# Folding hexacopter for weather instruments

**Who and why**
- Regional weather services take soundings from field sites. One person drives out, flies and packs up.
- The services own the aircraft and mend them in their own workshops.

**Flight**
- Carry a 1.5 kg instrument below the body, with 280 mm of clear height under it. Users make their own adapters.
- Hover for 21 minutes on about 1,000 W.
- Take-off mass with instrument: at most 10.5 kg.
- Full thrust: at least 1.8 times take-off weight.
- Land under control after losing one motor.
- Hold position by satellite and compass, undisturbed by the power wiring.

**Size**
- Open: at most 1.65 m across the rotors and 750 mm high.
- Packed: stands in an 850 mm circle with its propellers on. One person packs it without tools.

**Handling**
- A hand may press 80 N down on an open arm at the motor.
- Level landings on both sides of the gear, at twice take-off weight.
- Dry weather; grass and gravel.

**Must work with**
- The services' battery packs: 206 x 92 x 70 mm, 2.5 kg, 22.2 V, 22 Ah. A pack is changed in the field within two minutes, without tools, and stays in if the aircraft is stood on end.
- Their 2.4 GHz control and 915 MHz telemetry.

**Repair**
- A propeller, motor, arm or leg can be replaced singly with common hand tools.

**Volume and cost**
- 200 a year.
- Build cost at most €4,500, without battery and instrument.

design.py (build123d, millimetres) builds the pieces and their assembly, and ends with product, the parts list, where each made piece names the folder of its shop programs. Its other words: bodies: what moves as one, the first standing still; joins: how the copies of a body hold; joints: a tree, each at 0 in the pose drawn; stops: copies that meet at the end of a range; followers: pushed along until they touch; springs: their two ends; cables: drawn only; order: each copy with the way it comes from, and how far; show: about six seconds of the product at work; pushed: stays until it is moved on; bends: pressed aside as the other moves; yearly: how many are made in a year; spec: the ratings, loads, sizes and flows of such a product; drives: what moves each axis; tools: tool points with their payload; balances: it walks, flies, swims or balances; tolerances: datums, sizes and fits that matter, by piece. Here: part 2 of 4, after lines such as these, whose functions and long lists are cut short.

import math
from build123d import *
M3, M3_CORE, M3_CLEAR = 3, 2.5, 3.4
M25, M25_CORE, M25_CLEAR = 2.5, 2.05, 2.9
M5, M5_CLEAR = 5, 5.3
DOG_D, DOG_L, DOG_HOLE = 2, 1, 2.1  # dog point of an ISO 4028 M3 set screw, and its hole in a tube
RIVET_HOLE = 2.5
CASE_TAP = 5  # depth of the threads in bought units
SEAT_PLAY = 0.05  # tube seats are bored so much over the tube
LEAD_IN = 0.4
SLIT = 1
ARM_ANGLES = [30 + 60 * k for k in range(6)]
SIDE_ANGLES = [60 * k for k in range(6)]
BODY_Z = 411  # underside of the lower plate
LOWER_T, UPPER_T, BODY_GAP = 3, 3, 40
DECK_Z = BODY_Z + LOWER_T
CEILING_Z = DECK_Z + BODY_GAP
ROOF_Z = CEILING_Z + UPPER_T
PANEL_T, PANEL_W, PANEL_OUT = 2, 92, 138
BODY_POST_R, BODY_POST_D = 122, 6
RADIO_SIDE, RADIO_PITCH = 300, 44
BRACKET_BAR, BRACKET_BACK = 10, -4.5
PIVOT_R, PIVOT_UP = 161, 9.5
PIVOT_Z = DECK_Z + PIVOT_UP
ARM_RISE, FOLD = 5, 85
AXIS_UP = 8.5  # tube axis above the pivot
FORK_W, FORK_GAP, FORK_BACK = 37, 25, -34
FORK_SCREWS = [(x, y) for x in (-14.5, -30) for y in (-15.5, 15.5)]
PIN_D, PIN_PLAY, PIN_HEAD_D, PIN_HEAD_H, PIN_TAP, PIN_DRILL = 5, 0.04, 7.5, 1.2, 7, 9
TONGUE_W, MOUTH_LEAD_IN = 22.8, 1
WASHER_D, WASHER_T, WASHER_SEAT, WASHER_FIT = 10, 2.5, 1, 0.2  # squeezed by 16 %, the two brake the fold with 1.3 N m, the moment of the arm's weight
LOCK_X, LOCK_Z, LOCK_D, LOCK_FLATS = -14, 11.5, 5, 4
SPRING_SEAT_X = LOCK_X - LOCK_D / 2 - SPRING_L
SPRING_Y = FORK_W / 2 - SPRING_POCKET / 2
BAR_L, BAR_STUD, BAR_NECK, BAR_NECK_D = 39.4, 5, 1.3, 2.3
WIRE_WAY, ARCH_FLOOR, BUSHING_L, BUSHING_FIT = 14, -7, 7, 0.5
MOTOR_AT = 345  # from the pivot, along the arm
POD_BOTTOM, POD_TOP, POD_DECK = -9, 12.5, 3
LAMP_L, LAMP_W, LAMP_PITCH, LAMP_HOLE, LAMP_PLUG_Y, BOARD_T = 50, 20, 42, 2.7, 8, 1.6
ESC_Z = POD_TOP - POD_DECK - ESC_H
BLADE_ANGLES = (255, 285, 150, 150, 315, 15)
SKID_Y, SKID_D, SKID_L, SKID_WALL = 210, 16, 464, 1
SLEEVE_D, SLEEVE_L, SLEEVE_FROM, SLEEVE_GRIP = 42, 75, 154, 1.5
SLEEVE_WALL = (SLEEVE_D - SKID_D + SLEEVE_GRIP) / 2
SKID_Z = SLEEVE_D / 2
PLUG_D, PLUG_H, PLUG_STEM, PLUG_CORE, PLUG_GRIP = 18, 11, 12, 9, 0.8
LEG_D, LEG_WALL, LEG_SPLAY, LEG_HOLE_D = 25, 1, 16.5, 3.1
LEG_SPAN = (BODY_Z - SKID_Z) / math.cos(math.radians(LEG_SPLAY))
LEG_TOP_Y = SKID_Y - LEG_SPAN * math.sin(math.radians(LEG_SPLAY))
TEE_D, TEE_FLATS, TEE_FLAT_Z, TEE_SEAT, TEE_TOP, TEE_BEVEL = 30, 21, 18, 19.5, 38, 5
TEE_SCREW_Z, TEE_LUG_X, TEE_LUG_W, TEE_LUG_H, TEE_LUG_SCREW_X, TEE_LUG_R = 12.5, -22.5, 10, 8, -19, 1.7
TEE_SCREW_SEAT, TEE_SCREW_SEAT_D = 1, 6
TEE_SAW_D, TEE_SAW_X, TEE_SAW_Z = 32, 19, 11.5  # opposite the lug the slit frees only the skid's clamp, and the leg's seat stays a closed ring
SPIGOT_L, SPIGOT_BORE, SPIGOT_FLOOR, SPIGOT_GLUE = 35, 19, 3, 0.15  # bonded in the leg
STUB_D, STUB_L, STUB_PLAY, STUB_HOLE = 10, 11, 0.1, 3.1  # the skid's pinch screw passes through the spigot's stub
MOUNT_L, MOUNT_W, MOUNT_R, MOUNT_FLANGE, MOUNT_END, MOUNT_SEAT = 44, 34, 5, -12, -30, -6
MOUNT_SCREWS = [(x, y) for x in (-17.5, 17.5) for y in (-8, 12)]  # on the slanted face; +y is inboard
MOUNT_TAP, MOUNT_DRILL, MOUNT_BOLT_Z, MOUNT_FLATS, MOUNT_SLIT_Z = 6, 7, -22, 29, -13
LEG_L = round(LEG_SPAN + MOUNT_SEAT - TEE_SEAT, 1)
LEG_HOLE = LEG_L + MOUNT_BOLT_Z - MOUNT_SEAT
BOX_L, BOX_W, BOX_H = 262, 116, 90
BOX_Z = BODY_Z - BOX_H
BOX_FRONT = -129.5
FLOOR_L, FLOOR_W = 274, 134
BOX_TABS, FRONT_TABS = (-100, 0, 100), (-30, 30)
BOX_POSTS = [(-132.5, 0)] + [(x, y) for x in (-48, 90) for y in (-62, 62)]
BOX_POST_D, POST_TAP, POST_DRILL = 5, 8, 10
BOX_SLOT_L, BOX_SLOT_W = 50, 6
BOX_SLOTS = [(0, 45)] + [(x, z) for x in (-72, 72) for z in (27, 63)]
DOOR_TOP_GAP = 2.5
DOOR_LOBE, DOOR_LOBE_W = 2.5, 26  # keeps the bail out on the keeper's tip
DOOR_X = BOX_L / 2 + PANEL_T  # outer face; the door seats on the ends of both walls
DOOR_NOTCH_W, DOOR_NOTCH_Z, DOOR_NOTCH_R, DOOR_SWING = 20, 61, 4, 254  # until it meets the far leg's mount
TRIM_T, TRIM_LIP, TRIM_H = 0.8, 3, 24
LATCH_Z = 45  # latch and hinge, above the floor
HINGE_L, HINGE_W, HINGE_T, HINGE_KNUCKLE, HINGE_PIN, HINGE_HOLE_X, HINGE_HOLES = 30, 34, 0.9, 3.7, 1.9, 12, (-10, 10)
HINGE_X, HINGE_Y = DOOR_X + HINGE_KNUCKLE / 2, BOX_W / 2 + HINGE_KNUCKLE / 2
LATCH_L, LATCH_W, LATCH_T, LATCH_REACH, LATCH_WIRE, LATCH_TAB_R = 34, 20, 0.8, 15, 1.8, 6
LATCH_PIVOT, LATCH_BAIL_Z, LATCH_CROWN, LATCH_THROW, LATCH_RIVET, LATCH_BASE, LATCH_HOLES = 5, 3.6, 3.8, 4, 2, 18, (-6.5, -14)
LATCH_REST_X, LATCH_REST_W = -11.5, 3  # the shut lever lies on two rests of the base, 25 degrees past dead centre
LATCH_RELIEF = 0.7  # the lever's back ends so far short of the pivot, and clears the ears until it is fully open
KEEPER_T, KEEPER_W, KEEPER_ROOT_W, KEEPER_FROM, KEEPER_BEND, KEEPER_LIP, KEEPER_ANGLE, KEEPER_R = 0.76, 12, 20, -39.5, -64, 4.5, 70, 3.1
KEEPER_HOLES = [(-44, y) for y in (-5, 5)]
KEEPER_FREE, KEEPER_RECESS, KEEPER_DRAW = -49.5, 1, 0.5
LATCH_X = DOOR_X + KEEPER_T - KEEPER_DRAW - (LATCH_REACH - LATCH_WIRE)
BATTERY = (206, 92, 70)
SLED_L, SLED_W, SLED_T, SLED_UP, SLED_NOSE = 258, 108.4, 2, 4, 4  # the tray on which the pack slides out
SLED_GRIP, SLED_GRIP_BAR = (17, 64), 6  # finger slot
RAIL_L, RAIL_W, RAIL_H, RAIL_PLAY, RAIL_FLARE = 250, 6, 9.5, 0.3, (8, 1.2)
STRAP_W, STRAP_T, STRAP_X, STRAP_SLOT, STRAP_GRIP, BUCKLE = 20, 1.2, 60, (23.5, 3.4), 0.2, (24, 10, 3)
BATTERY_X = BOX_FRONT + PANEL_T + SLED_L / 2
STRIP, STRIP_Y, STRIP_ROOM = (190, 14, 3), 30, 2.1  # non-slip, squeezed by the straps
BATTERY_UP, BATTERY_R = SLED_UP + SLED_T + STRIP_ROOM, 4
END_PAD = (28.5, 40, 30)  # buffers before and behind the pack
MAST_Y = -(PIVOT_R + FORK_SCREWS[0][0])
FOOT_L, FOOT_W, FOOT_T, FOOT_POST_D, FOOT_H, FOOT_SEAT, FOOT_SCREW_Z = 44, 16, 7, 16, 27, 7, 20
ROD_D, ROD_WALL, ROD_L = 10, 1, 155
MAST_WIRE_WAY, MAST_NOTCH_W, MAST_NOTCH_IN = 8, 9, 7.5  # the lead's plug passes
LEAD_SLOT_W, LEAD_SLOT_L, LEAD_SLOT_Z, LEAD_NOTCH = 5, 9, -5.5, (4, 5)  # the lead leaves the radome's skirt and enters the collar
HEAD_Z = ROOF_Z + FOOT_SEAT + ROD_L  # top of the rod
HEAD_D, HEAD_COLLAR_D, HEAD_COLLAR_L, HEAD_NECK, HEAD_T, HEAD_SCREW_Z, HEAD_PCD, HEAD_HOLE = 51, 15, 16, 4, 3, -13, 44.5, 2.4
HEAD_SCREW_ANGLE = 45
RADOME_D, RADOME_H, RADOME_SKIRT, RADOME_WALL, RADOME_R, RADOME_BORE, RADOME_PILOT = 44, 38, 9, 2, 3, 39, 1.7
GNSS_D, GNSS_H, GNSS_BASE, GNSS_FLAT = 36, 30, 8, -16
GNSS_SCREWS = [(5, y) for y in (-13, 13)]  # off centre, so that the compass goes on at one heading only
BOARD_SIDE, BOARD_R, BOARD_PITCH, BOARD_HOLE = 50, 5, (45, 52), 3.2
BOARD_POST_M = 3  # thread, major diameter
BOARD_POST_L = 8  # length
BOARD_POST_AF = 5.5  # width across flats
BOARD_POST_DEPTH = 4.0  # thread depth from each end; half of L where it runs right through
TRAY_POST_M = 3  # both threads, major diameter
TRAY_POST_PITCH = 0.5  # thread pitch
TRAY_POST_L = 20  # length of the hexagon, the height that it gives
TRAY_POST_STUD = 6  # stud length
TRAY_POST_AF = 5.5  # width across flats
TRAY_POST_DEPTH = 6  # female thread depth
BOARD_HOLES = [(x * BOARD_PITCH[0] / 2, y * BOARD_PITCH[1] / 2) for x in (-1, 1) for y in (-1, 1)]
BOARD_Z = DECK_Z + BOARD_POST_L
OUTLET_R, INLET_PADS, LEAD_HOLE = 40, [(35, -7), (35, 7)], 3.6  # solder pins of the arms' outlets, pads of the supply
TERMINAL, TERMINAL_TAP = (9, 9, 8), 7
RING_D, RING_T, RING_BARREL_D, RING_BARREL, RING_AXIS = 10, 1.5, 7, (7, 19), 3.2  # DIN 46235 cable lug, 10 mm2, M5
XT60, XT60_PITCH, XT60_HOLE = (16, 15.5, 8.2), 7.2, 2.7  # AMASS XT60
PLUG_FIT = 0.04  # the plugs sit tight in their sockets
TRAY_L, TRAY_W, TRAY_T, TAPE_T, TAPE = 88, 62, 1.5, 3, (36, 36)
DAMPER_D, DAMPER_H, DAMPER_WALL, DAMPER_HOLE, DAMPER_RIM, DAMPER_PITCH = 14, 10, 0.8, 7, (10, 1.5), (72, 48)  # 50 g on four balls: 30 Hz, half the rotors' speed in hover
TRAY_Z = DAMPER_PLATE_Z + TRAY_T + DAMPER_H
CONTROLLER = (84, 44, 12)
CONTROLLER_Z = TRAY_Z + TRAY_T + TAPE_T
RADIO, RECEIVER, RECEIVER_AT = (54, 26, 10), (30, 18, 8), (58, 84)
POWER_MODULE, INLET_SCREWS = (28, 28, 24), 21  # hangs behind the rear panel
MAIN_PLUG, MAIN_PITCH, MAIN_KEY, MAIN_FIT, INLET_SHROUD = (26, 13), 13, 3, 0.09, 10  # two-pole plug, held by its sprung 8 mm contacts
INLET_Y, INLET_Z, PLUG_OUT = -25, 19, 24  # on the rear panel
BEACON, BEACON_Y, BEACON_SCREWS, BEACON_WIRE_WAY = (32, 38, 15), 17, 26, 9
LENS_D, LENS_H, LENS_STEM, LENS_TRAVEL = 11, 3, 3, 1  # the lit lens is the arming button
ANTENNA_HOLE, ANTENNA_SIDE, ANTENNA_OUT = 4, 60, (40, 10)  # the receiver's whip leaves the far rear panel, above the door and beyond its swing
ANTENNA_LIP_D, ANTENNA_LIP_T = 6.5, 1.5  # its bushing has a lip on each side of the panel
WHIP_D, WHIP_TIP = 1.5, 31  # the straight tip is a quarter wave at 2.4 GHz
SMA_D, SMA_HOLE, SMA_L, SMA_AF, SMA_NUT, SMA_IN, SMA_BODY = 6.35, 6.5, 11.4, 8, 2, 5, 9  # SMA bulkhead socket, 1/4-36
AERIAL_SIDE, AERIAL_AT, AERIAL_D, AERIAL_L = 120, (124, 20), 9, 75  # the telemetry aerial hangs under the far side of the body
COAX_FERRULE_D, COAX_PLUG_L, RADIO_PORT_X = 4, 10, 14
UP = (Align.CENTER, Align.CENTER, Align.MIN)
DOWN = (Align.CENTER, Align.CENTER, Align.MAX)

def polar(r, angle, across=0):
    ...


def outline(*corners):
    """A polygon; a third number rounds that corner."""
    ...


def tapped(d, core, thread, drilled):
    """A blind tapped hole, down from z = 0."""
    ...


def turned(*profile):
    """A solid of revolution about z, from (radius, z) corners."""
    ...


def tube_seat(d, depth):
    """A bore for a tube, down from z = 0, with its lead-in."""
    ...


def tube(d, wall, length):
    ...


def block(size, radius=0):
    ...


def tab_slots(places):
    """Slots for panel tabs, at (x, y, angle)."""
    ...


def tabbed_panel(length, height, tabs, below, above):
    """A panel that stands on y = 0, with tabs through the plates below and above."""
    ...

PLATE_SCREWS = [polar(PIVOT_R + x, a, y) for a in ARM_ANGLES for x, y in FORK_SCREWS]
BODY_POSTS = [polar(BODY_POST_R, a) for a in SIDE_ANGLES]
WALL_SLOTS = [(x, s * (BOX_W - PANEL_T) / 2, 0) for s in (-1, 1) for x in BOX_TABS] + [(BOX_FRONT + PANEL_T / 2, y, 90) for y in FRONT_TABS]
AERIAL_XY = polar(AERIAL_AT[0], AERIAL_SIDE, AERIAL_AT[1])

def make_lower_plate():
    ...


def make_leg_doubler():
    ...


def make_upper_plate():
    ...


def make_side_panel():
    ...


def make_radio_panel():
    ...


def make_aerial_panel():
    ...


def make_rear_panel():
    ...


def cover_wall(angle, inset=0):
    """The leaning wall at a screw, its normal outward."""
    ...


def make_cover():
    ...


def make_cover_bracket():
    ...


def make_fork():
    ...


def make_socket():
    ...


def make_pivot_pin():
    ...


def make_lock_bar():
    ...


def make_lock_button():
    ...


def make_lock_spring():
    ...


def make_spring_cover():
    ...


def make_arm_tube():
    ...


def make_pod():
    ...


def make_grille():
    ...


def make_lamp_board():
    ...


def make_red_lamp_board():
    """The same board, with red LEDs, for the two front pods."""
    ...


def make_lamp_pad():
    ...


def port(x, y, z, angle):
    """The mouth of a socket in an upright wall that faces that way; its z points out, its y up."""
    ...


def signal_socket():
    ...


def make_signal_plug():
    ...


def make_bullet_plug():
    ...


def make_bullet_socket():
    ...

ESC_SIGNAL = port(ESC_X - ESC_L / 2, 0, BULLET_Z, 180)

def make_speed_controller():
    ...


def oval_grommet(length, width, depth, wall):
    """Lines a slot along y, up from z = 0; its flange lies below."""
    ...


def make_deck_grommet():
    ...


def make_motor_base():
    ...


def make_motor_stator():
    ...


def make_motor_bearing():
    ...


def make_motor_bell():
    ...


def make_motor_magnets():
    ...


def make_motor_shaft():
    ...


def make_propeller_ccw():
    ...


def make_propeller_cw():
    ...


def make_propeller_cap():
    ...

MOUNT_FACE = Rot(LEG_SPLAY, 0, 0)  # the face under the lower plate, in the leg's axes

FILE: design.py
def make_leg_mount():
    with BuildPart() as mount:
        with BuildSketch(Plane.XY.offset(MOUNT_FLANGE)):
            RectangleRounded(MOUNT_L, MOUNT_W, MOUNT_R)
        extrude(amount=MOUNT_W)
        split(bisect_by=Plane(MOUNT_FACE), keep=Keep.BOTTOM)
        with BuildSketch(Plane.XY.offset(MOUNT_END)):
            Circle(TEE_D / 2)
            Rectangle(MOUNT_FLATS, 2 * TEE_D, mode=Mode.INTERSECT)  # flats for the bolt's head and nut
        extrude(amount=MOUNT_FLANGE - MOUNT_END)
        with Locations(Location((0, 0, MOUNT_END), (180, 0, 0))):
            add(tube_seat(LEG_D, MOUNT_SEAT - MOUNT_END), mode=Mode.SUBTRACT)
        with Locations((0, 0, MOUNT_SLIT_Z)):
            Box(SLIT, 2 * TEE_D, TEE_D, align=DOWN, mode=Mode.SUBTRACT)
        with Locations(Location((0, 0, MOUNT_BOLT_Z), (0, 90, 0))):
            Cylinder(M3_CLEAR / 2, 2 * TEE_D, mode=Mode.SUBTRACT)
        with Locations(*[MOUNT_FACE * Pos(x, y) for x, y in MOUNT_SCREWS]):
            add(tapped(M3, M3_CORE, MOUNT_TAP, MOUNT_DRILL), mode=Mode.SUBTRACT)
    return mount.part


def make_leg():
    with BuildPart() as leg:
        add(tube(LEG_D, LEG_WALL, LEG_L))
        with Locations(Location((0, 0, LEG_HOLE), (0, 90, 0))):
            Cylinder(LEG_HOLE_D / 2, 2 * LEG_D, mode=Mode.SUBTRACT)
    return leg.part


def make_leg_spigot():
    r, stub, bore = (LEG_D - SPIGOT_GLUE) / 2 - LEG_WALL, (STUB_D - STUB_PLAY) / 2, SPIGOT_BORE / 2
    with BuildPart() as spigot:
        add(turned((0, -STUB_L), (stub - LEAD_IN, -STUB_L), (stub, LEAD_IN - STUB_L), (stub, 0, LEAD_IN), (r, 0), (r, SPIGOT_L - LEAD_IN), (r - LEAD_IN, SPIGOT_L),
                   (bore, SPIGOT_L), (bore, SPIGOT_FLOOR), (0, SPIGOT_FLOOR)))
        with Locations(Location((0, 0, TEE_SCREW_Z - TEE_SEAT), (90, 0, 0))):
            Cylinder(STUB_HOLE / 2, 2 * STUB_D, mode=Mode.SUBTRACT)
    return spigot.part


def tee_top():
    with BuildSketch() as top:
        Circle(TEE_D / 2)
        Rectangle(-TEE_LUG_X, TEE_LUG_W, align=(Align.MAX, Align.CENTER))
        fillet(top.vertices().filter_by_position(Axis.X, TEE_LUG_X + 1, -1), TEE_LUG_R)
    return top.sketch


def tee_foot():
    """The end view of the part round the skid."""
    y = TEE_FLATS / 2
    return outline((-y, TEE_FLAT_Z), (-y, TEE_BEVEL - y), (TEE_BEVEL - y, -y), (y - TEE_BEVEL, -y), (y, TEE_BEVEL - y), (y, TEE_FLAT_Z))


def make_tee():
    with BuildPart() as tee:
        with BuildSketch(Plane.YZ):
            add(tee_foot())
        extrude(amount=TEE_D, both=True)
        Cylinder(TEE_D / 2, 2 * TEE_TOP, mode=Mode.INTERSECT)
        with Locations((0, 0, TEE_FLAT_Z)):
            Cylinder(TEE_D / 2, TEE_TOP - TEE_LUG_H - TEE_FLAT_Z, align=UP)
        with BuildSketch(Plane.XY.offset(TEE_TOP - TEE_LUG_H)):
            add(tee_top())
        extrude(amount=TEE_LUG_H)
        with Locations((0, 0, TEE_TOP)):
            add(tube_seat(LEG_D, TEE_TOP - TEE_SEAT), mode=Mode.SUBTRACT)
        Cylinder((SKID_D + SEAT_PLAY) / 2, 2 * TEE_D, rotation=(0, 90, 0), mode=Mode.SUBTRACT)
        Cylinder(STUB_D / 2, TEE_SEAT, align=UP, mode=Mode.SUBTRACT)
        with Locations((0, 0, TEE_SEAT)):
            add(turned((0, 0), (STUB_D / 2 + 2 * LEAD_IN, 0), (STUB_D / 2, -2 * LEAD_IN), (0, -2 * LEAD_IN)), mode=Mode.SUBTRACT)
        Box(TEE_D, SLIT, 2 * TEE_TOP, align=(Align.MAX, Align.CENTER, Align.MIN), mode=Mode.SUBTRACT)
        with Locations(Location((TEE_SAW_X, 0, TEE_SAW_Z), (90, 0, 0))):
            Cylinder(TEE_SAW_D / 2, SLIT, mode=Mode.SUBTRACT)
        with Locations(Location((0, TEE_SCREW_SEAT - TEE_FLATS / 2, TEE_SCREW_Z), (90, 0, 0))):
            Cylinder(TEE_SCREW_SEAT_D / 2, TEE_D, align=UP, mode=Mode.SUBTRACT)
        with Locations(Location((0, 0, TEE_SCREW_Z), (90, 0, 0)), Location((TEE_LUG_SCREW_X, 0, TEE_TOP - TEE_LUG_H / 2), (90, 0, 0))):
            Cylinder(M3_CLEAR / 2, TEE_D, align=UP, mode=Mode.SUBTRACT)
            Cylinder(M3 / 2, TEE_D, align=DOWN, mode=Mode.SUBTRACT)
        with Locations(Rot(-90, 0, 0)):  # for the key screw
            Cylinder(M3 / 2, TEE_D, align=UP, mode=Mode.SUBTRACT)
    return tee.part


def make_skid():
    with BuildPart() as skid:
        add(tube(SKID_D, SKID_WALL, SKID_L))
        with Locations(Location((0, 0, SKID_L / 2), (-90, 0, 0))):
            Cylinder(DOG_HOLE / 2, SKID_D, align=UP, mode=Mode.SUBTRACT)
    return skid.part


def make_sleeve():
    return tube(SLEEVE_D, SLEEVE_WALL, SLEEVE_L)


def make_skid_plug():
    stem = (SKID_D + PLUG_GRIP) / 2 - SKID_WALL
    return turned((0, PLUG_H), (PLUG_D / 2, PLUG_H, PLUG_D / 2 - 1), (PLUG_D / 2, 0), (stem, 0), (stem, 1 - PLUG_STEM), (stem - 0.8, -PLUG_STEM),
                  (PLUG_CORE / 2, -PLUG_STEM), (PLUG_CORE / 2 - 0.3, PLUG_H - 4, 3.5), (0, PLUG_H - 4))


# ---------------------------------------------------------------- battery box

def box_side(holes):
    with BuildPart() as side:
        with BuildSketch():
            add(tabbed_panel(BOX_L, BOX_H, BOX_TABS, PANEL_T, LOWER_T))
            with Locations(*BOX_SLOTS):
                SlotOverall(BOX_SLOT_L, BOX_SLOT_W, mode=Mode.SUBTRACT)
            for x, y, d in holes:
                with Locations((x, y)):
                    Circle(d / 2, mode=Mode.SUBTRACT)
        extrude(amount=PANEL_T)
    return side.part


def make_latch_side():
    return box_side([(LATCH_X + x, LATCH_Z, RIVET_HOLE) for x in LATCH_HOLES])


def make_hinge_side():
    return box_side([(HINGE_X - HINGE_HOLE_X, LATCH_Z + z, RIVET_HOLE) for z in HINGE_HOLES])


def make_box_front():
    with BuildPart() as front:
        extrude(tabbed_panel(BOX_W - 2 * PANEL_T - 0.4, BOX_H, FRONT_TABS, PANEL_T, LOWER_T), amount=PANEL_T, dir=(0, 0, 1))
    return front.part


def make_box_floor():
    with BuildPart() as floor:
        with BuildSketch():
            RectangleRounded(FLOOR_L, FLOOR_W, 2)
            add(tab_slots(WALL_SLOTS), mode=Mode.SUBTRACT)
            with Locations(*BOX_POSTS):
                Circle(M3_CLEAR / 2, mode=Mode.SUBTRACT)
        extrude(amount=PANEL_T)
    return floor.part


def keeper_recess():
    with BuildSketch() as recess:
        with Locations((KEEPER_FREE, LATCH_Z)):
            RectangleRounded(KEEPER_ROOT_W, KEEPER_ROOT_W + 4, 1.7, align=(Align.MAX, Align.CENTER))
    return recess.sketch


def make_door():
    y, top, a, b = BOX_W / 2, BOX_H - DOOR_TOP_GAP, INLET_Y - DOOR_NOTCH_W / 2, INLET_Y + DOOR_NOTCH_W / 2
    lobe = [(-y, DOOR_LOBE_W / 2 + 2 * DOOR_LOBE, 2), (-y - DOOR_LOBE, DOOR_LOBE_W / 2, 1)]
    with BuildPart() as door:
        with BuildSketch():
            add(outline((-y, 0.5, 1), (y, 0.5, 1), (y, top, 1), (b, top, 2), (b, DOOR_NOTCH_Z, DOOR_NOTCH_R), (a, DOOR_NOTCH_Z, DOOR_NOTCH_R), (a, top, 2), (-y, top, 1),
                        *[(x, LATCH_Z + z, r) for x, z, r in lobe], *[(x, LATCH_Z - z, r) for x, z, r in reversed(lobe)]))
            with Locations(*[(HINGE_Y - HINGE_HOLE_X, LATCH_Z + z) for z in HINGE_HOLES], *[(x, LATCH_Z + z) for x, z in KEEPER_HOLES]):
                Circle(RIVET_HOLE / 2, mode=Mode.SUBTRACT)
        extrude(amount=PANEL_T)
        with BuildSketch(Plane.XY.offset(PANEL_T)):
            add(keeper_recess())
        extrude(amount=-KEEPER_RECESS, mode=Mode.SUBTRACT)
    return door.part


def make_edge_trim():
    def notch(grown):
        y, r = DOOR_NOTCH_W / 2 + grown, DOOR_NOTCH_R + grown
        return outline((-y, TRIM_H), (-y, -grown, r), (y, -grown, r), (y, TRIM_H))
    with BuildPart() as trim:
        with BuildSketch(Plane.XY.offset(-TRIM_T)):
            add(notch(TRIM_LIP))
            add(notch(-TRIM_T), mode=Mode.SUBTRACT)
        extrude(amount=PANEL_T + 2 * TRIM_T)
        with BuildSketch():
            add(notch(2 * TRIM_LIP))
            add(notch(0), mode=Mode.SUBTRACT)
        extrude(amount=PANEL_T, mode=Mode.SUBTRACT)
    return trim.part


def keeper_plan(end):
    """Wide at the root, where it bends most, and narrow through the bail."""
    half = [(KEEPER_FROM, KEEPER_ROOT_W / 2, 4), (KEEPER_FREE, KEEPER_ROOT_W / 2), (-BOX_W / 2, KEEPER_W / 2), (end, KEEPER_W / 2)]
    with BuildSketch() as plan:
        add(outline(*half, *[(x, -y, *r) for x, y, *r in reversed(half)]))
        with Locations(*KEEPER_HOLES):
            Circle(RIVET_HOLE / 2, mode=Mode.SUBTRACT)
    return plan.sketch


def make_keeper():
    t, a = KEEPER_T, math.radians(KEEPER_ANGLE)
    tip = (KEEPER_BEND - KEEPER_LIP * math.cos(a), t + KEEPER_LIP * math.sin(a))
    with BuildPart() as keeper:
        with BuildSketch(Plane.XZ):
            add(outline((KEEPER_FROM, 0), (KEEPER_FROM, t), (KEEPER_BEND, t, KEEPER_R), tip, (tip[0] - t * math.sin(a), tip[1] - t * math.cos(a)), (KEEPER_BEND - t * math.tan(a / 2), 0, KEEPER_R + t)))
        extrude(amount=KEEPER_ROOT_W, both=True)
        extrude(keeper_plan(KEEPER_BEND - KEEPER_LIP), amount=2 * KEEPER_LIP, both=True, mode=Mode.INTERSECT)
    return keeper.part


def post(d, length):
    """A round spacer, tapped M3 at both ends."""
    with BuildPart() as part:
        Cylinder(d / 2, length, align=UP)
        with Locations(Location((0, 0, length)), Location((0, 0, 0), (180, 0, 0))):
            add(tapped(M3, M3_CORE, POST_TAP, POST_DRILL), mode=Mode.SUBTRACT)
    return part.part


def make_box_post():
    return post(BOX_POST_D, BOX_H)


def make_body_post():
    return post(BODY_POST_D, BODY_GAP)


def make_battery_strip():
    return block(STRIP)


def make_end_pad():
    return block(END_PAD)


def make_battery():
    with BuildPart() as pack:
        Box(*BATTERY, align=UP)
        fillet(pack.edges(), BATTERY_R)
    return pack.part


def make_battery_tray():
    with BuildPart() as tray:
        with BuildSketch() as plan:
            Rectangle(SLED_L, SLED_W)
            chamfer(plan.vertices(), SLED_NOSE)
            with GridLocations(2 * STRAP_X, BATTERY[1] + STRAP_SLOT[1], 2, 2):
                SlotOverall(*STRAP_SLOT, mode=Mode.SUBTRACT)
            with Locations(((SLED_L - SLED_GRIP[0]) / 2 - SLED_GRIP_BAR, 0)):
                SlotOverall(SLED_GRIP[1], SLED_GRIP[0], rotation=90, mode=Mode.SUBTRACT)
        extrude(amount=SLED_T)
    return tray.part


def make_tray_rail():
    """Its back, on y = 0, lies against the wall; the groove flares at both ends, so one rail serves either side."""
    back, end, half = (BOX_W - SLED_W) / 2 - PANEL_T - RAIL_PLAY, RAIL_L / 2, (SLED_T + RAIL_PLAY) / 2
    edge = [(-end, half + RAIL_FLARE[1]), (RAIL_FLARE[0] - end, half), (end - RAIL_FLARE[0], half), (end, half + RAIL_FLARE[1])]
    with BuildPart() as rail:
        Box(RAIL_L, RAIL_W, RAIL_H, align=(Align.CENTER, Align.MIN, Align.MIN))
        with BuildSketch(Plane.XZ.offset(-back)):
            with Locations((0, SLED_UP + SLED_T / 2)):
                add(outline(*edge, *[(x, -z) for x, z in reversed(edge)]))
        extrude(amount=RAIL_W, dir=(0, 1, 0), mode=Mode.SUBTRACT)
    return rail.part


def make_battery_strap():
    """Drawn tight round the pack and the tray, whose underside is z = 0."""
    top = BATTERY_UP - SLED_UP + BATTERY[2] - STRAP_GRIP

    def loop(out):
        y = BATTERY[1] / 2 - STRAP_GRIP + out
        return outline((-y, -out, 0.3 + out), (y, -out, 0.3 + out), (y, top + out, BATTERY_R + out), (-y, top + out, BATTERY_R + out))
    with BuildPart() as strap:
        with BuildSketch(Plane.YZ):
            add(loop(STRAP_T))
            add(loop(0), mode=Mode.SUBTRACT)
        extrude(amount=STRAP_W / 2, both=True)
        with Locations((0, 0, top + STRAP_GRIP)):
            add(block(BUCKLE, 2))
    return strap.part


def hinge_leaf(side, knuckles):
    pitch, wide = HINGE_L / 3, HINGE_W / 2 - HINGE_KNUCKLE / 2 - 0.2
    with BuildPart() as leaf:
        with Locations((side * (HINGE_W - wide) / 2, 0, 0)):
            Box(wide, HINGE_L, HINGE_T, align=UP)
        fillet(leaf.edges().filter_by(Axis.Z).group_by(Axis.X)[-1 if side > 0 else 0], 2)
        for k in knuckles:
            length = pitch - 0.15 * (k == 0)
            with Locations((side * (HINGE_KNUCKLE / 4 + 0.1), k * pitch, 0)):
                Box(HINGE_KNUCKLE / 2 + 0.2, length, HINGE_T, align=UP)
            with Locations(Location((0, k * pitch, HINGE_KNUCKLE / 2), (90, 0, 0))):
                Cylinder(HINGE_KNUCKLE / 2, length)
        with Locations(*[(side * HINGE_HOLE_X, y, HINGE_T) for y in HINGE_HOLES]):
            Hole(RIVET_HOLE / 2)
        with Locations(Location((0, 0, HINGE_KNUCKLE / 2), (90, 0, 0))):
            Cylinder(HINGE_PIN / 2 + 0.03 * (side > 0), HINGE_L, mode=Mode.SUBTRACT if side > 0 else Mode.ADD)
    return leaf.part


def make_hinge_fixed_leaf():
    return hinge_leaf(-1, (-1, 1))


def make_hinge_moving_leaf():
    return hinge_leaf(1, (0,))


LEVER_W = LATCH_W - 2 * LATCH_WIRE - 2


def make_latch_base():
    wide, ear = LEVER_W - 2 * LATCH_T - 0.3, LATCH_CROWN - LATCH_T - 0.3
    with BuildPart() as base:
        with Locations(((ear - LATCH_BASE) / 2, 0, 0)):
            Box(LATCH_BASE + ear, wide, LATCH_T, align=UP)
        fillet(base.edges().filter_by(Axis.Z).group_by(Axis.X)[0], wide / 3)
        with BuildSketch(Plane.XZ):  # two ears carry the pivot
            with Locations((0, LATCH_PIVOT)):
                Circle(ear)
            Rectangle(2 * ear, LATCH_PIVOT, align=(Align.CENTER, Align.MIN))
            with Locations((LATCH_REST_X, 0)):  # the rests are folded up with them
                Rectangle(LATCH_REST_W, LATCH_PIVOT + LATCH_CROWN - LATCH_T, align=(Align.CENTER, Align.MIN))
        extrude(amount=wide / 2, both=True)
        with Locations((0, 0, LATCH_T)):
            Box(2 * LATCH_BASE, wide - 2 * LATCH_T, LATCH_L, align=UP, mode=Mode.SUBTRACT)
        with Locations(*[(x, 0, LATCH_T) for x in LATCH_HOLES]):
            Hole(RIVET_HOLE / 2)
        with Locations(Location((0, 0, LATCH_PIVOT), (90, 0, 0))):
            Cylinder(LATCH_RIVET / 2, LEVER_W + 1.4)
            with Locations((0, 0, -LEVER_W / 2 - 0.4), (0, 0, LEVER_W / 2 + 0.4)):
                Cylinder(LATCH_RIVET * 0.8, 0.6)
    return base.part

def make_latch_lever():
    top, tail = LATCH_PIVOT + LATCH_CROWN, LATCH_REACH - LATCH_L
    with BuildPart() as lever:
        with BuildSketch(Plane.XZ):  # the flanges, deep at the pivots
            with Locations((0, LATCH_PIVOT)):
                Circle(LATCH_CROWN)
            with Locations((-LATCH_THROW, LATCH_BAIL_Z)):
                Circle(LATCH_WIRE / 2 + LATCH_T)
            with Locations((0.72 * tail, top - LATCH_T)):
                Circle(LATCH_T)
            make_hull()
        extrude(amount=LEVER_W / 2, both=True)
        with Locations((0, 0, top - LATCH_T)):
            Box(4 * LATCH_L, LEVER_W - 2 * LATCH_T, LATCH_L, align=DOWN, mode=Mode.SUBTRACT)
        with Locations((LATCH_L / 2 - LATCH_RELIEF, 0, top)):
            Box(LATCH_L, LEVER_W - 2 * LATCH_T, 4 * LATCH_T, mode=Mode.SUBTRACT)
        with BuildSketch(Plane.XZ):  # the finger tab
            add(outline((0.7 * tail, top - LATCH_T), (0.85 * tail, top - LATCH_T), (tail, top + LATCH_T), (tail, top + 2 * LATCH_T), (0.85 * tail, top), (0.7 * tail, top)))
        extrude(amount=LEVER_W / 2, both=True)
        with BuildSketch():  # rounds the tab
            add(outline((tail, -LEVER_W / 2, LATCH_TAB_R), (LATCH_L, -LEVER_W / 2), (LATCH_L, LEVER_W / 2), (tail, LEVER_W / 2, LATCH_TAB_R)))
        extrude(amount=2 * top, mode=Mode.INTERSECT)
        for x, z, d in ((0, LATCH_PIVOT, LATCH_RIVET), (-LATCH_THROW, LATCH_BAIL_Z, LATCH_WIRE)):
            with Locations(Location((x, 0, z), (90, 0, 0))):
                Cylinder(d / 2 + 0.05, LATCH_W, mode=Mode.SUBTRACT)
    return lever.part


def make_latch_bail():
    y, back, end, inside = (LATCH_W - LATCH_WIRE) / 2, -LATCH_THROW - LATCH_WIRE / 2, LATCH_REACH - LATCH_WIRE / 2, LEVER_W / 2 - LATCH_T
    with BuildPart() as bail:
        with BuildLine():
            path = FilletPolyline(*[(a, b, LATCH_BAIL_Z) for a, b in ((back, -y), (end, -y), (end, y), (back, y))], radius=1.3 * LATCH_WIRE)
        with BuildSketch(Plane((back, -y, LATCH_BAIL_Z), x_dir=(0, 1, 0), z_dir=(1, 0, 0))):
            Circle(LATCH_WIRE / 2)
        sweep(path=path)
        with Locations(*[Location((-LATCH_THROW, s * (inside + y) / 2, LATCH_BAIL_Z), (90, 0, 0)) for s in (-1, 1)]):
            Cylinder(LATCH_WIRE / 2, y - inside)  # the ends turn in, through the lever's flanges
    return bail.part


# ---------------------------------------------------------------- mast

FOOT_SCREWS = [(y, 0) for _, y in FORK_SCREWS[:2]]
HEAD_SCREWS = [polar(HEAD_PCD / 2, 45 + 90 * k) for k in range(4)]
HEAD_SCREW_AT = port(0, 0, HEAD_SCREW_Z, HEAD_SCREW_ANGLE)


def make_mast_foot():
    with BuildPart() as foot:
        with BuildSketch():
            SlotOverall(FOOT_L, FOOT_W)
            with Locations(*FOOT_SCREWS):
                Circle(M3_CLEAR / 2, mode=Mode.SUBTRACT)
        extrude(amount=FOOT_T)
        Cylinder(FOOT_POST_D / 2, FOOT_H, align=UP)
        with Locations((0, 0, FOOT_H)):
            add(tube_seat(ROD_D, FOOT_H - FOOT_SEAT), mode=Mode.SUBTRACT)
            Hole(MAST_WIRE_WAY / 2)
        add(turned((0, 0), (MAST_WIRE_WAY / 2 + LEAD_IN, 0), (MAST_WIRE_WAY / 2, LEAD_IN), (0, LEAD_IN)), mode=Mode.SUBTRACT)
        with Locations(Location((0, 0, FOOT_SCREW_Z), (0, 90, 0))):
            Cylinder(M3 / 2, FOOT_POST_D, align=UP, mode=Mode.SUBTRACT)
    return foot.part


def lead_slot():
    with BuildSketch() as slot:
        with Locations((0, LEAD_SLOT_Z)):
            SlotOverall(LEAD_SLOT_L, LEAD_SLOT_W, rotation=90)
    return slot.sketch


def make_mast_rod():
    with BuildPart() as rod:
        add(tube(ROD_D, ROD_WALL, ROD_L))
        for at, d in ((port(0, 0, FOOT_SCREW_Z - FOOT_SEAT, 0), DOG_HOLE), (Pos(0, 0, ROD_L) * HEAD_SCREW_AT, M25 + 0.1)):  # both screws enter the rod, and fix the compass's heading
            with Locations(at):
                Cylinder(d / 2, ROD_D, align=UP, mode=Mode.SUBTRACT)
        with BuildSketch(Plane.YZ):
            with Locations((0, ROD_L)):
                SlotOverall(LEAD_SLOT_L - 2 * LEAD_SLOT_Z, LEAD_SLOT_W, rotation=90)
        extrude(amount=-ROD_D, mode=Mode.SUBTRACT)
    return rod.part


def make_head_base():
    r, top = HEAD_COLLAR_D / 2, HEAD_NECK + HEAD_T
    with BuildPart() as base:
        add(turned((0, -HEAD_COLLAR_L), (r - 0.5, -HEAD_COLLAR_L), (r, 0.5 - HEAD_COLLAR_L), (r, HEAD_NECK, 1), (HEAD_D / 2 - 0.8, HEAD_NECK),
                   (HEAD_D / 2, HEAD_NECK + 0.8), (HEAD_D / 2, top), (0, top)))
        with Locations(Location((0, 0, -HEAD_COLLAR_L), (180, 0, 0))):
            add(tube_seat(ROD_D, HEAD_COLLAR_L), mode=Mode.SUBTRACT)
        with Locations(*[(x, y, top) for x, y in HEAD_SCREWS]):
            Hole(HEAD_HOLE / 2)
        with Locations(*[(x, y, top) for x, y in GNSS_SCREWS]):
            Hole(M25_CLEAR / 2)
        with BuildSketch(Plane.YZ):
            add(lead_slot())
        extrude(amount=-HEAD_COLLAR_D, mode=Mode.SUBTRACT)
        with Locations(HEAD_SCREW_AT):
            Cylinder(M25 / 2, HEAD_COLLAR_D, align=UP, mode=Mode.SUBTRACT)
    return base.part


def make_mast_grommet():
    return oval_grommet(LEAD_SLOT_L, LEAD_SLOT_W, (HEAD_COLLAR_D - ROD_D) / 2 + ROD_WALL, 0.8)


def make_radome():
    r = RADOME_D / 2
    with BuildPart() as radome:
        add(turned((RADOME_BORE / 2, 0), (HEAD_D / 2, 0), (HEAD_D / 2, RADOME_SKIRT - 2, 2), (r, RADOME_SKIRT + 2, 2), (r, RADOME_H, RADOME_R), (0, RADOME_H),
                   (0, RADOME_H - RADOME_WALL), (r - RADOME_WALL, RADOME_H - RADOME_WALL, RADOME_R - RADOME_WALL), (r - RADOME_WALL, RADOME_SKIRT + 1), (RADOME_BORE / 2, RADOME_SKIRT)))
        with Locations(*HEAD_SCREWS):
            Cylinder(RADOME_PILOT / 2, RADOME_SKIRT - 1.5, align=UP, mode=Mode.SUBTRACT)
        with Locations((-HEAD_D / 2, 0)):
            Box(HEAD_D / 2, *LEAD_NOTCH, align=(Align.MIN, Align.CENTER, Align.MIN), mode=Mode.SUBTRACT)
    return radome.part


GNSS_PORT = port(GNSS_FLAT, 0, 3, 180)


def make_gnss_module():
    with BuildPart() as module:
        add(turned((0, 0), (GNSS_D / 2, 0), (GNSS_D / 2, GNSS_BASE), (GNSS_D / 2 - 6, GNSS_BASE), (GNSS_D / 2 - 6, GNSS_H, 2), (0, GNSS_H)))
        split(bisect_by=Plane.YZ.offset(GNSS_FLAT))
        with Locations(*GNSS_SCREWS):
            Cylinder(M25 / 2, CASE_TAP, align=UP, mode=Mode.SUBTRACT)
        with Locations(GNSS_PORT):
            add(signal_socket(), mode=Mode.SUBTRACT)
    return module.part


# ---------------------------------------------------------------- electrics

def make_distribution_board():
    with BuildPart() as board:
        with BuildSketch() as plan:
            RegularPolygon(BOARD_SIDE, 6, major_radius=False)
            fillet(plan.vertices(), BOARD_R)
            with Locations(*BOARD_HOLES):
                Circle(BOARD_HOLE / 2, mode=Mode.SUBTRACT)
            with Locations(*[polar(OUTLET_R, a, s * XT60_PITCH / 2) for a in ARM_ANGLES for s in (-1, 1)]):
                Circle(XT60_HOLE / 2, mode=Mode.SUBTRACT)
            with Locations(*INLET_PADS):
                Circle(LEAD_HOLE / 2, mode=Mode.SUBTRACT)
        extrude(amount=BOARD_T)
    return board.part


def make_board_terminal():
    with BuildPart() as terminal:
        add(block(TERMINAL, 1))
        Cylinder(LEAD_HOLE / 2 - 0.05, BOARD_T + 1, align=DOWN)
        with Locations((0, 0, TERMINAL[2])):
            Hole(M5 / 2, TERMINAL_TAP)
    return terminal.part


def make_ring_lug():
    with BuildPart() as lug:
        with BuildSketch():
            Circle(RING_D / 2)
            Rectangle(RING_BARREL[0] + 2, RING_BARREL_D + 1, align=(Align.MIN, Align.CENTER))
            Circle(M5_CLEAR / 2, mode=Mode.SUBTRACT)
        extrude(amount=RING_T)
        with Locations(Location((RING_BARREL[0], 0, RING_AXIS), (0, 90, 0))):
            Cylinder(RING_BARREL_D / 2, RING_BARREL[1] - RING_BARREL[0], align=UP)
    return lug.part


def make_controller_tray():
    """Two of these hold the damper balls between them; the upper one's small holes let the key down to the lower one's screws."""
    with BuildPart() as tray:
        add(block((TRAY_L, TRAY_W, TRAY_T), 5))
        with Locations(*[(x, y, TRAY_T) for x, y in BOARD_HOLES]):
            Hole(M3_CLEAR / 2)
        with Locations((0, 0, TRAY_T)), GridLocations(*DAMPER_PITCH, 2, 2):
            Hole(DAMPER_HOLE / 2)
    return tray.part


def make_controller_pad():
    return block((*TAPE, TAPE_T), 1)


def controller_port(angle, across):
    return port(*polar(CONTROLLER[angle % 180 // 90] / 2, angle, across), CONTROLLER[2] / 2, angle)


# the six arms, then power module, status lamp, satellite receiver, telemetry radio and receiver
CONTROLLER_PORTS = [controller_port(*at) for at in ((0, 14.5), (90, 0), (180, -14.5), (180, 14.5), (270, 0), (0, -14.5), (0, -5), (0, 5), (270, -12), (270, 20), (90, -20))]


def make_flight_controller():
    with BuildPart() as case:
        add(block(CONTROLLER, 4))
        chamfer(case.edges().group_by(Axis.Z)[-1], 1)
        with Locations(*CONTROLLER_PORTS):
            add(signal_socket(), mode=Mode.SUBTRACT)
    return case.part


def tapped_case(size, radius, holes, d, socket):
    """A bought unit's case, with tapped holes in the face on z = 0, and its signal socket."""
    with BuildPart() as case:
        add(block(size, radius))
        with Locations(*holes):
            Cylinder(d / 2, CASE_TAP, align=UP, mode=Mode.SUBTRACT)
        with Locations(socket):
            add(signal_socket(), mode=Mode.SUBTRACT)
    return case.part


RADIO_HOLES = [(s * RADIO_PITCH / 2, 0) for s in (-1, 1)]
BEACON_HOLES = [(0, s * BEACON_SCREWS / 2) for s in (-1, 1)]
INLET_HOLES = [(0, s * INLET_SCREWS / 2) for s in (-1, 1)]
RADIO_PORT, RADIO_COAX = (Pos(s * RADIO_PORT_X, 0, RADIO[2]) for s in (-1, 1))
RECEIVER_PORT, MODULE_PORT, BEACON_PORT = Pos(0, 0, RECEIVER[2]), Pos(0, -10, POWER_MODULE[2]), Rot(180, 0, 0)


def make_telemetry_radio():
    with BuildPart() as radio:
        add(tapped_case(RADIO, 2, RADIO_HOLES, M3, RADIO_PORT))
        with Locations(RADIO_COAX):
            Cylinder(SMA_D / 2, SMA_IN + SMA_NUT, align=UP)
    return radio.part


def make_coax_plug():
    """It seats on the end of its socket, at z = 0."""
    with BuildPart() as plug:
        with BuildSketch(Plane.XY.offset(-SMA_IN)):
            RegularPolygon(SMA_AF / 2, 6, major_radius=False)
        extrude(amount=SMA_IN + SMA_NUT)
        Cylinder(COAX_FERRULE_D / 2, COAX_PLUG_L, align=UP)
        Cylinder(SMA_D / 2, SMA_IN, align=DOWN, mode=Mode.SUBTRACT)
    return plug.part


def make_aerial_socket():
    with BuildPart() as socket:
        add(block((SMA_AF, SMA_AF, SMA_BODY), 1))
        Cylinder(SMA_D / 2, SMA_L, align=DOWN)
        with Locations(port(0, 0, SMA_BODY / 2, 180)):  # the cable's ferrule
            Cylinder(COAX_FERRULE_D / 2, COAX_PLUG_L, align=UP)
    return socket.part


def make_aerial_nut():
    with BuildPart() as nut:
        with BuildSketch():
            RegularPolygon(SMA_AF / 2, 6, major_radius=False)
            Circle(SMA_D / 2, mode=Mode.SUBTRACT)
        extrude(amount=SMA_NUT)
    return nut.part


def make_aerial():
    r = AERIAL_D / 2
    return turned((SMA_D / 2, 0), (r, 0), (r, -12), (r - 1, -16), (r - 1.5, -AERIAL_L, 2), (0, -AERIAL_L), (0, -SMA_IN), (SMA_D / 2, -SMA_IN))


def make_receiver():
    with BuildPart() as receiver:
        add(block(RECEIVER, 2))
        with Locations(RECEIVER_PORT):
            add(signal_socket(), mode=Mode.SUBTRACT)
    return receiver.part


def make_aerial_bushing():
    """Buttoned into its panel, whose outer face is z = 0."""
    bore, neck, lip, back = WHIP_D / 2, (ANTENNA_HOLE + BUSHING_FIT) / 2, ANTENNA_LIP_D / 2, -PANEL_T - ANTENNA_LIP_T
    return turned((bore, ANTENNA_LIP_T, LEAD_IN), (lip, ANTENNA_LIP_T, 1), (lip, 0), (neck, 0), (neck, -PANEL_T), (lip, -PANEL_T), (lip, back, 1), (bore, back, LEAD_IN))


def make_power_module():
    return tapped_case(POWER_MODULE, 2, INLET_HOLES, M25, MODULE_PORT)


def button_stem(play=0, travel=0):
    """The lens's stem and the flange that keeps it in, down from z = 0."""
    r = (LENS_D + play) / 2
    return turned((0, 0), (r, 0), (r, 1 - LENS_STEM), (r + 1, 1 - LENS_STEM), (r + 1, -LENS_STEM - travel), (0, -LENS_STEM - travel))


def make_status_lamp():
    with BuildPart() as lamp:
        add(tapped_case(BEACON, 3, BEACON_HOLES, M25, BEACON_PORT))
        chamfer(lamp.edges().group_by(Axis.Z)[-1], 1)
        with Locations((0, 0, BEACON[2])):
            add(button_stem(0.3, LENS_TRAVEL), mode=Mode.SUBTRACT)
    return lamp.part


def make_status_lens():
    with BuildPart() as lens:
        add(turned((0, 0), (LENS_D / 2, 0), (LENS_D / 2, LENS_H, 2.5), (0, LENS_H)))
        add(button_stem())
    return lens.part


def plug_nose(fit=0):
    """Two cut corners key it."""
    x, y = (MAIN_PLUG[0] + fit) / 2 - 1, (MAIN_PLUG[1] + fit) / 2 - 1
    return outline((-x, -y, 1), (x - MAIN_KEY, -y), (x, MAIN_KEY - y), (x, y - MAIN_KEY), (x - MAIN_KEY, y), (-x, y, 1))


def make_power_inlet():
    with BuildPart() as inlet:  # stands on the power module, and out through the panel
        add(block((*MAIN_PLUG, INLET_SHROUD), 2))
        with BuildSketch(Plane.XY.offset(1)):
            add(plug_nose())
        extrude(amount=INLET_SHROUD, mode=Mode.SUBTRACT)
    return inlet.part


def make_battery_plug():
    with BuildPart() as plug:
        with BuildSketch(Plane.XY.offset(1)):
            add(plug_nose(MAIN_FIT))
        extrude(amount=INLET_SHROUD - 1)
        with Locations((0, 0, INLET_SHROUD)):
            add(block((*MAIN_PLUG, PANEL_T + PLUG_OUT - INLET_SHROUD), 2))
        with Locations((0, 0, PLUG_OUT - 6)), GridLocations(0, MAIN_PLUG[1], 1, 2):
            Box(MAIN_PLUG[0] - 7, 1.2, 8, mode=Mode.SUBTRACT)  # finger grips
    return plug.part


def make_arm_outlet():
    with BuildPart() as outlet:
        Box(*XT60, align=(Align.MIN, Align.CENTER, Align.MIN))
        with Locations((XT60[0], 0, XT60[2] / 2)):
            Box(XT60[0], XT60[1] - 2, XT60[2] - 2, mode=Mode.SUBTRACT)
    return outlet.part


def make_arm_plug():
    with BuildPart() as plug:
        with Locations((0, 0, XT60[2] / 2)):
            Box(XT60[0] * 0.6, *XT60[1:], align=(Align.MIN, Align.CENTER, Align.CENTER))
            Box(XT60[0], XT60[1] - 2 + PLUG_FIT, XT60[2] - 2 + PLUG_FIT)
    return plug.part


def make_board_post_standoff():
    up = (Align.CENTER, Align.CENTER, Align.MIN)
    with BuildPart() as standoff:
        Cylinder(0.59 * BOARD_POST_AF, BOARD_POST_L, align=up)
        chamfer(standoff.edges().filter_by(GeomType.CIRCLE), 0.08 * BOARD_POST_AF)  # turned ends, which cut the hexagon's corners
        with BuildSketch():
            RegularPolygon(BOARD_POST_AF / 2, 6, major_radius=False, rotation=30)
        extrude(amount=BOARD_POST_L, mode=Mode.INTERSECT)
        with Locations((0, 0, 0), (0, 0, BOARD_POST_L - BOARD_POST_DEPTH)):
            Cylinder(BOARD_POST_M / 2, BOARD_POST_DEPTH, align=up, mode=Mode.SUBTRACT)  # threads, at their major diameter
    return standoff.part


def make_tray_post_standoff():
    up, down = (Align.CENTER, Align.CENTER, Align.MIN), (Align.CENTER, Align.CENTER, Align.MAX)
    with BuildPart() as standoff:
        Cylinder(0.59 * TRAY_POST_AF, TRAY_POST_L, align=up)
        chamfer(standoff.edges().filter_by(GeomType.CIRCLE), 0.08 * TRAY_POST_AF)  # turned ends, which cut the hexagon's corners
        with BuildSketch():
            RegularPolygon(TRAY_POST_AF / 2, 6, major_radius=False, rotation=30)
        extrude(amount=TRAY_POST_L, mode=Mode.INTERSECT)
        with Locations((0, 0, TRAY_POST_L)):
            Cylinder(TRAY_POST_M / 2, TRAY_POST_DEPTH, align=down, mode=Mode.SUBTRACT)  # female thread, at its major diameter
        Cylinder(TRAY_POST_M / 2 - 0.65 * TRAY_POST_PITCH, 1.5 * TRAY_POST_PITCH, align=down)  # undercut
        with Locations((0, 0, -1.5 * TRAY_POST_PITCH)):
            Cylinder(TRAY_POST_M / 2, TRAY_POST_STUD - 1.5 * TRAY_POST_PITCH, align=down)  # stud
        chamfer(standoff.edges().group_by(Axis.Z)[0], 0.6 * TRAY_POST_PITCH)
    return standoff.part


def make_damper():
    """A hollow ball about z = 0, with a neck and a rim for the plate at each end."""
    z, neck, rim, belly = DAMPER_H / 2, (DAMPER_HOLE + 0.3) / 2, DAMPER_RIM[0] / 2, DAMPER_D / 2
    top, bore = z + TRAY_T + DAMPER_RIM[1], neck - 1.5
    outside = [(belly, z, 2.2), (neck, z), (neck, z + TRAY_T), (rim, z + TRAY_T), (neck, top)]
    inside = [(bore, top), (bore, z - DAMPER_WALL), (belly - DAMPER_WALL, z - DAMPER_WALL, 2.2 - DAMPER_WALL)]
    half = outside + inside
    return turned(*half, *[(r, -h, *more) for r, h, *more in reversed(half)])


# ---------------------------------------------------------------- standard parts

def screw(kind, d, length):
    """ISO 4762 cap, ISO 7380 button, ISO 10642 countersunk or ISO 4028 dog-point set screw."""
    head, high, key = {("cap", 2.5): (4.5, 2.5, 2), ("cap", 3): (5.5, 3, 2.5), ("button", 2.5): (4.7, 1.4, 1.5), ("button", 3): (5.7, 1.65, 2),
                       ("button", 5): (9.5, 2.75, 3), ("sunk", 3): (6.72, 0, 2), ("set", 3): (3, 0, 1.5)}[kind, d]
    r, rim = d / 2, head / 2
    top = {"cap": [(r, 0), (rim, 0), (rim, high - 0.25), (rim - 0.25, high)], "button": [(r, 0), (rim, 0), (rim, 0.25), (0.75 * rim, high, 1.2), (0.45 * rim, high)],
           "sunk": [(r, r - rim), (rim, 0)], "set": [(r, 0)]}[kind]
    end = DOG_L - length if kind == "set" else -length
    dog = [(DOG_D / 2, -length), (DOG_D / 2, end)] if kind == "set" else []
    with BuildPart() as part:
        add(turned((0, -length), *dog, (r - 0.3, end), (r, end + 0.3), *top[:-1 if kind == "button" else None], (0, high)))
        with BuildSketch(Plane.XY.offset(high)):
            RegularPolygon(key / 2, 6, major_radius=False)
        extrude(amount=-0.6 * key, mode=Mode.SUBTRACT)
    return part.part


def tapping_screw(d, length):
    with BuildPart() as part:
        add(turned((0, -length), (0.2, -length), (d / 2, 1.8 - length), (d / 2, 0), (2.1, 0), (2.1, 1.8, 0.9), (0, 1.8)))
        with Locations((0, 0, 1.8)):
            Box(2.2, 0.5, 2, mode=Mode.SUBTRACT)
            Box(0.5, 2.2, 2, mode=Mode.SUBTRACT)
    return part.part


def lock_nut():
    with BuildPart() as nut:
        with BuildSketch():
            RegularPolygon(2.75, 6, major_radius=False)
        extrude(amount=2.4)
        Cylinder(2.6, 4, align=UP)
        Cylinder(M3 / 2, 4, align=UP, mode=Mode.SUBTRACT)
    return nut.part


def bushing(hole, wall, length=BUSHING_L):
    """A rubber cable bushing, pushed into its hole down to z = 0."""
    r = (hole + BUSHING_FIT) / 2
    return turned((r - wall, 1, 0.5), (r + 0.6, 1), (r + 0.6, 0), (r, 0), (r, 0.5 - length), (r - 0.3, -length), (r - wall, -length, 0.3))


def blind_rivet(grip):
    return turned((0.5, 1), (1.6, 0.85), (2.5, 0.35), (2.5, 0), (1.2, 0), (1.2, -grip), (1.75, -grip), (1.75, -grip - 1), (1.3, -grip - 2.4), (0.5, -grip - 2.4))


# ---------------------------------------------------------------- places

FLIP = Rot(180, 0, 0)
TO_X, TO_Y = Rot(0, 90, 0), {1: Rot(-90, 0, 0), -1: Rot(90, 0, 0)}  # turn a piece's z that way
FORKS = [Rot(0, 0, a) * Pos(PIVOT_R, 0, PIVOT_Z) for a in ARM_ANGLES]
SOCKETS = [f * Rot(0, -ARM_RISE, 0) for f in FORKS]
PODS = [s * Pos(MOTOR_AT, 0, AXIS_UP) for s in SOCKETS]
MOTORS = [p * Pos(0, 0, POD_TOP) for p in PODS]
ROTORS = [m * Rot(0, 0, a) for m, a in zip(MOTORS, BLADE_ANGLES)]
OUTLETS = [Rot(0, 0, a) * Pos(OUTLET_R, 0, BOARD_Z + BOARD_T) for a in ARM_ANGLES]
UPRIGHT = Location(Plane.YZ)  # a panel's face looks along +x
PANELS = {a: Rot(0, 0, a) * Pos(PANEL_OUT - PANEL_T, 0, DECK_Z) * UPRIGHT for a in SIDE_ANGLES}
PLAIN_SIDES = [a for a in SIDE_ANGLES if a not in (0, ANTENNA_SIDE, RADIO_SIDE)]
RADIO_AT = PANELS[RADIO_SIDE] * Pos(0, BODY_GAP / 2, 0)
WHIP_AT = PANELS[ANTENNA_SIDE] * Pos(*ANTENNA_OUT, PANEL_T)
INLET_AT = PANELS[0] * Pos(INLET_Y, INLET_Z, 0)
BEACON_AT = PANELS[0] * Pos(BEACON_Y, BODY_GAP / 2, PANEL_T)
TEES = [Rot(0, 0, a) * Pos(0, -SKID_Y, SKID_Z) * Rot(-LEG_SPLAY, 0, 0) for a in (0, 180)]
MOUNTS = [t * Pos(0, 0, LEG_SPAN) for t in TEES]
SKID_ENDS = {s: [Pos(0, y, SKID_Z) * Rot(0, 90 * s, 0) for y in (-SKID_Y, SKID_Y)] for s in (-1, 1)}
DOOR_AT = Pos(DOOR_X - PANEL_T, 0, BOX_Z) * UPRIGHT
LATCH_AT = Pos(LATCH_X, -BOX_W / 2, BOX_Z + LATCH_Z) * TO_Y[-1]
KEEPER_AT = DOOR_AT * Pos(0, LATCH_Z, PANEL_T)
FIXED_LEAF_AT = Pos(HINGE_X, BOX_W / 2, BOX_Z + LATCH_Z) * TO_Y[1]
MOVING_LEAF_AT = DOOR_AT * Pos(HINGE_Y, LATCH_Z, PANEL_T) * Rot(0, 0, 180)
FOOT_AT, HEAD_AT = Pos(0, MAST_Y, ROOF_Z), Pos(0, MAST_Y, HEAD_Z)
MAST_ARM = ARM_ANGLES.index(270)
UPPER_SCREWS = [p for k, p in enumerate(PLATE_SCREWS) if k not in (4 * MAST_ARM, 4 * MAST_ARM + 1)]
DOUBLERS = [Rot(0, 0, a) * Pos(0, -LEG_TOP_Y, DECK_Z) for a in (0, 180)]
ESCS = [p * Pos(0, 0, ESC_Z) for p in PODS]
CONTROLLER_AT, RECEIVER_ON, GNSS_AT = Pos(0, 0, CONTROLLER_Z), Pos(*RECEIVER_AT, DECK_Z) * Rot(0, 0, 180), HEAD_AT * Pos(0, 0, HEAD_NECK + HEAD_T)
CONTROLLER_PLUGS = [CONTROLLER_AT * at for at in CONTROLLER_PORTS]
UNIT_PLUGS = [*[e * ESC_SIGNAL for e in ESCS], INLET_AT * FLIP * MODULE_PORT, BEACON_AT * BEACON_PORT, GNSS_AT * GNSS_PORT, RADIO_AT * FLIP * RADIO_PORT, RECEIVER_ON * RECEIVER_PORT]
COAX_AT, AERIAL_ON = RADIO_AT * FLIP * RADIO_COAX * Pos(0, 0, SMA_IN + SMA_NUT), Pos(*AERIAL_XY, DECK_Z) * Rot(0, 0, AERIAL_SIDE)
LUGS = [Pos(x, y, BOARD_Z + BOARD_T + TERMINAL[2]) for x, y in INLET_PADS]
DAMPERS = [Pos(x * DAMPER_PITCH[0] / 2, y * DAMPER_PITCH[1] / 2, TRAY_Z - DAMPER_H / 2) for x in (-1, 1) for y in (-1, 1)]
SLED_AT = Pos(BATTERY_X, 0, BOX_Z + SLED_UP)
RAILS = [Pos(BATTERY_X, 0, BOX_Z) * Rot(0, 0, a) * Pos(0, PANEL_T - BOX_W / 2) for a in (0, 180)]
END_PADS = [Pos(x, 0, BOX_Z + 20) for x in (BOX_FRONT + PANEL_T + END_PAD[0] / 2, DOOR_X - PANEL_T - END_PAD[0] / 2)]

if __name__ == "__main__":
    fork, socket, pivot_pin, lock_bar, button, spring, lid = make_fork(), make_socket(), make_pivot_pin(), make_lock_bar(), make_lock_button(), make_lock_spring(), make_spring_cover()
    arm_tube, pod, grille, esc, lamp_board, lamp_pad = make_arm_tube(), make_pod(), make_grille(), make_speed_controller(), make_lamp_board(), make_lamp_pad()
    red_lamp_board = make_red_lamp_board()
    base, stator, bearing, bell, magnets, shaft = make_motor_base(), make_motor_stator(), make_motor_bearing(), make_motor_bell(), make_motor_magnets(), make_motor_shaft()
    ccw, cw, cap = make_propeller_ccw(), make_propeller_cw(), make_propeller_cap()
    side_panel, body_post, bracket, box_post, strip, end_pad = make_side_panel(), make_body_post(), make_cover_bracket(), make_box_post(), make_battery_strip(), make_end_pad()
    mount, leg, tee, skid, sleeve, plug = make_leg_mount(), make_leg(), make_tee(), make_skid(), make_sleeve(), make_skid_plug()
    outlet, arm_plug, damper, board_post, tray_post = make_arm_outlet(), make_arm_plug(), make_damper(), make_board_post_standoff(), make_tray_post_standoff()
    signal_plug, bullet_plug, bullet_socket, grommet, terminal, lug = make_signal_plug(), make_bullet_plug(), make_bullet_socket(), make_deck_grommet(), make_board_terminal(), make_ring_lug()
    doubler, spigot, rail, strap, tray = make_leg_doubler(), make_leg_spigot(), make_tray_rail(), make_battery_strap(), make_controller_tray()
    button_m3 = {n: screw("button", M3, n) for n in (5, 6, 8, 10, 20)}
    button_m25 = screw("button", M25, 6)
    cap_m3 = {n: screw("cap", M3, n) for n in (8, 10, 12, 14, 20, 35)}
    cap_m25 = {n: screw("cap", M25, n) for n in (4, 5, 10)}
    sunk, key_screw, lug_screw, tapping, nut = screw("sunk", M3, 8), screw("set", M3, 3), screw("button", M5, 6), tapping_screw(2.2, 9.5), lock_nut()
    pivot_washer, pin_washer = tube(WASHER_D + WASHER_FIT, (WASHER_D + WASHER_FIT - PIN_D) / 2, WASHER_T), tube(7, 1.9, 0.5)
    arm_bushing = bushing(WIRE_WAY, 1)
    rivet, latch_rivet = blind_rivet(PANEL_T + HINGE_T), blind_rivet(PANEL_T + LATCH_T)
    assembly = Compound(children=[
        Pos(0, 0, BODY_Z) * make_lower_plate(),  # Lower plate-1
        Pos(0, 0, CEILING_Z) * make_upper_plate(),  # Upper plate-1
        *[PANELS[a] * side_panel for a in PLAIN_SIDES],  # Side panel
        PANELS[RADIO_SIDE] * make_radio_panel(),  # Radio panel-1
        PANELS[ANTENNA_SIDE] * make_aerial_panel(),  # Aerial panel-1
        PANELS[0] * make_rear_panel(),  # Rear panel-1
        *[Pos(x, y, DECK_Z) * body_post for x, y in BODY_POSTS],  # Body post
        *[Pos(x, y, BODY_Z) * FLIP * button_m3[8] for x, y in PLATE_SCREWS + BODY_POSTS],  # Lower screw
        *[Pos(x, y, ROOF_Z) * button_m3[8] for x, y in UPPER_SCREWS],  # Upper screw
        *[Rot(0, 0, a) * Pos(BODY_POST_R, 0, ROOF_Z) * bracket for a in SIDE_ANGLES],  # Cover bracket
        *[Pos(x, y, ROOF_Z + BRACKET_BAR) * button_m3[20] for x, y in BODY_POSTS],  # Bracket screw
        Pos(0, 0, ROOF_Z) * make_cover(),  # Cover-1
        *[Pos(0, 0, ROOF_Z) * cover_wall(a) * button_m3[5] for a in SIDE_ANGLES],  # Cover screw
        *[f * fork for f in FORKS],  # Fork
        *[s * socket for s in SOCKETS],  # Socket
        *[f * Pos(0, FORK_W / 2, 0) * TO_Y[-1] * pivot_pin for f in FORKS],  # Pivot pin
        *[f * Pos(0, s * (TONGUE_W / 2 - WASHER_SEAT), 0) * TO_Y[s] * pivot_washer for f in FORKS for s in (-1, 1)],  # Pivot washer

        *[f * Pos(0, -FORK_W / 2, 0) * TO_Y[-1] * pin_washer for f in FORKS],  # Pin washer
        *[f * Pos(0, -FORK_W / 2 - 0.5, 0) * TO_Y[-1] * button_m3[6] for f in FORKS],  # Pin screw
        *[f * Pos(LOCK_X, 0, LOCK_Z) * TO_Y[1] * lock_bar for f in FORKS],  # Lock bar
        *[f * Pos(LOCK_X, s * BAR_L / 2, LOCK_Z) * TO_Y[s] * button for f in FORKS for s in (-1, 1)],  # Lock button
        *[f * Pos(SPRING_SEAT_X, s * SPRING_Y, LOCK_Z) * TO_X * spring for f in FORKS for s in (-1, 1)],  # Lock spring
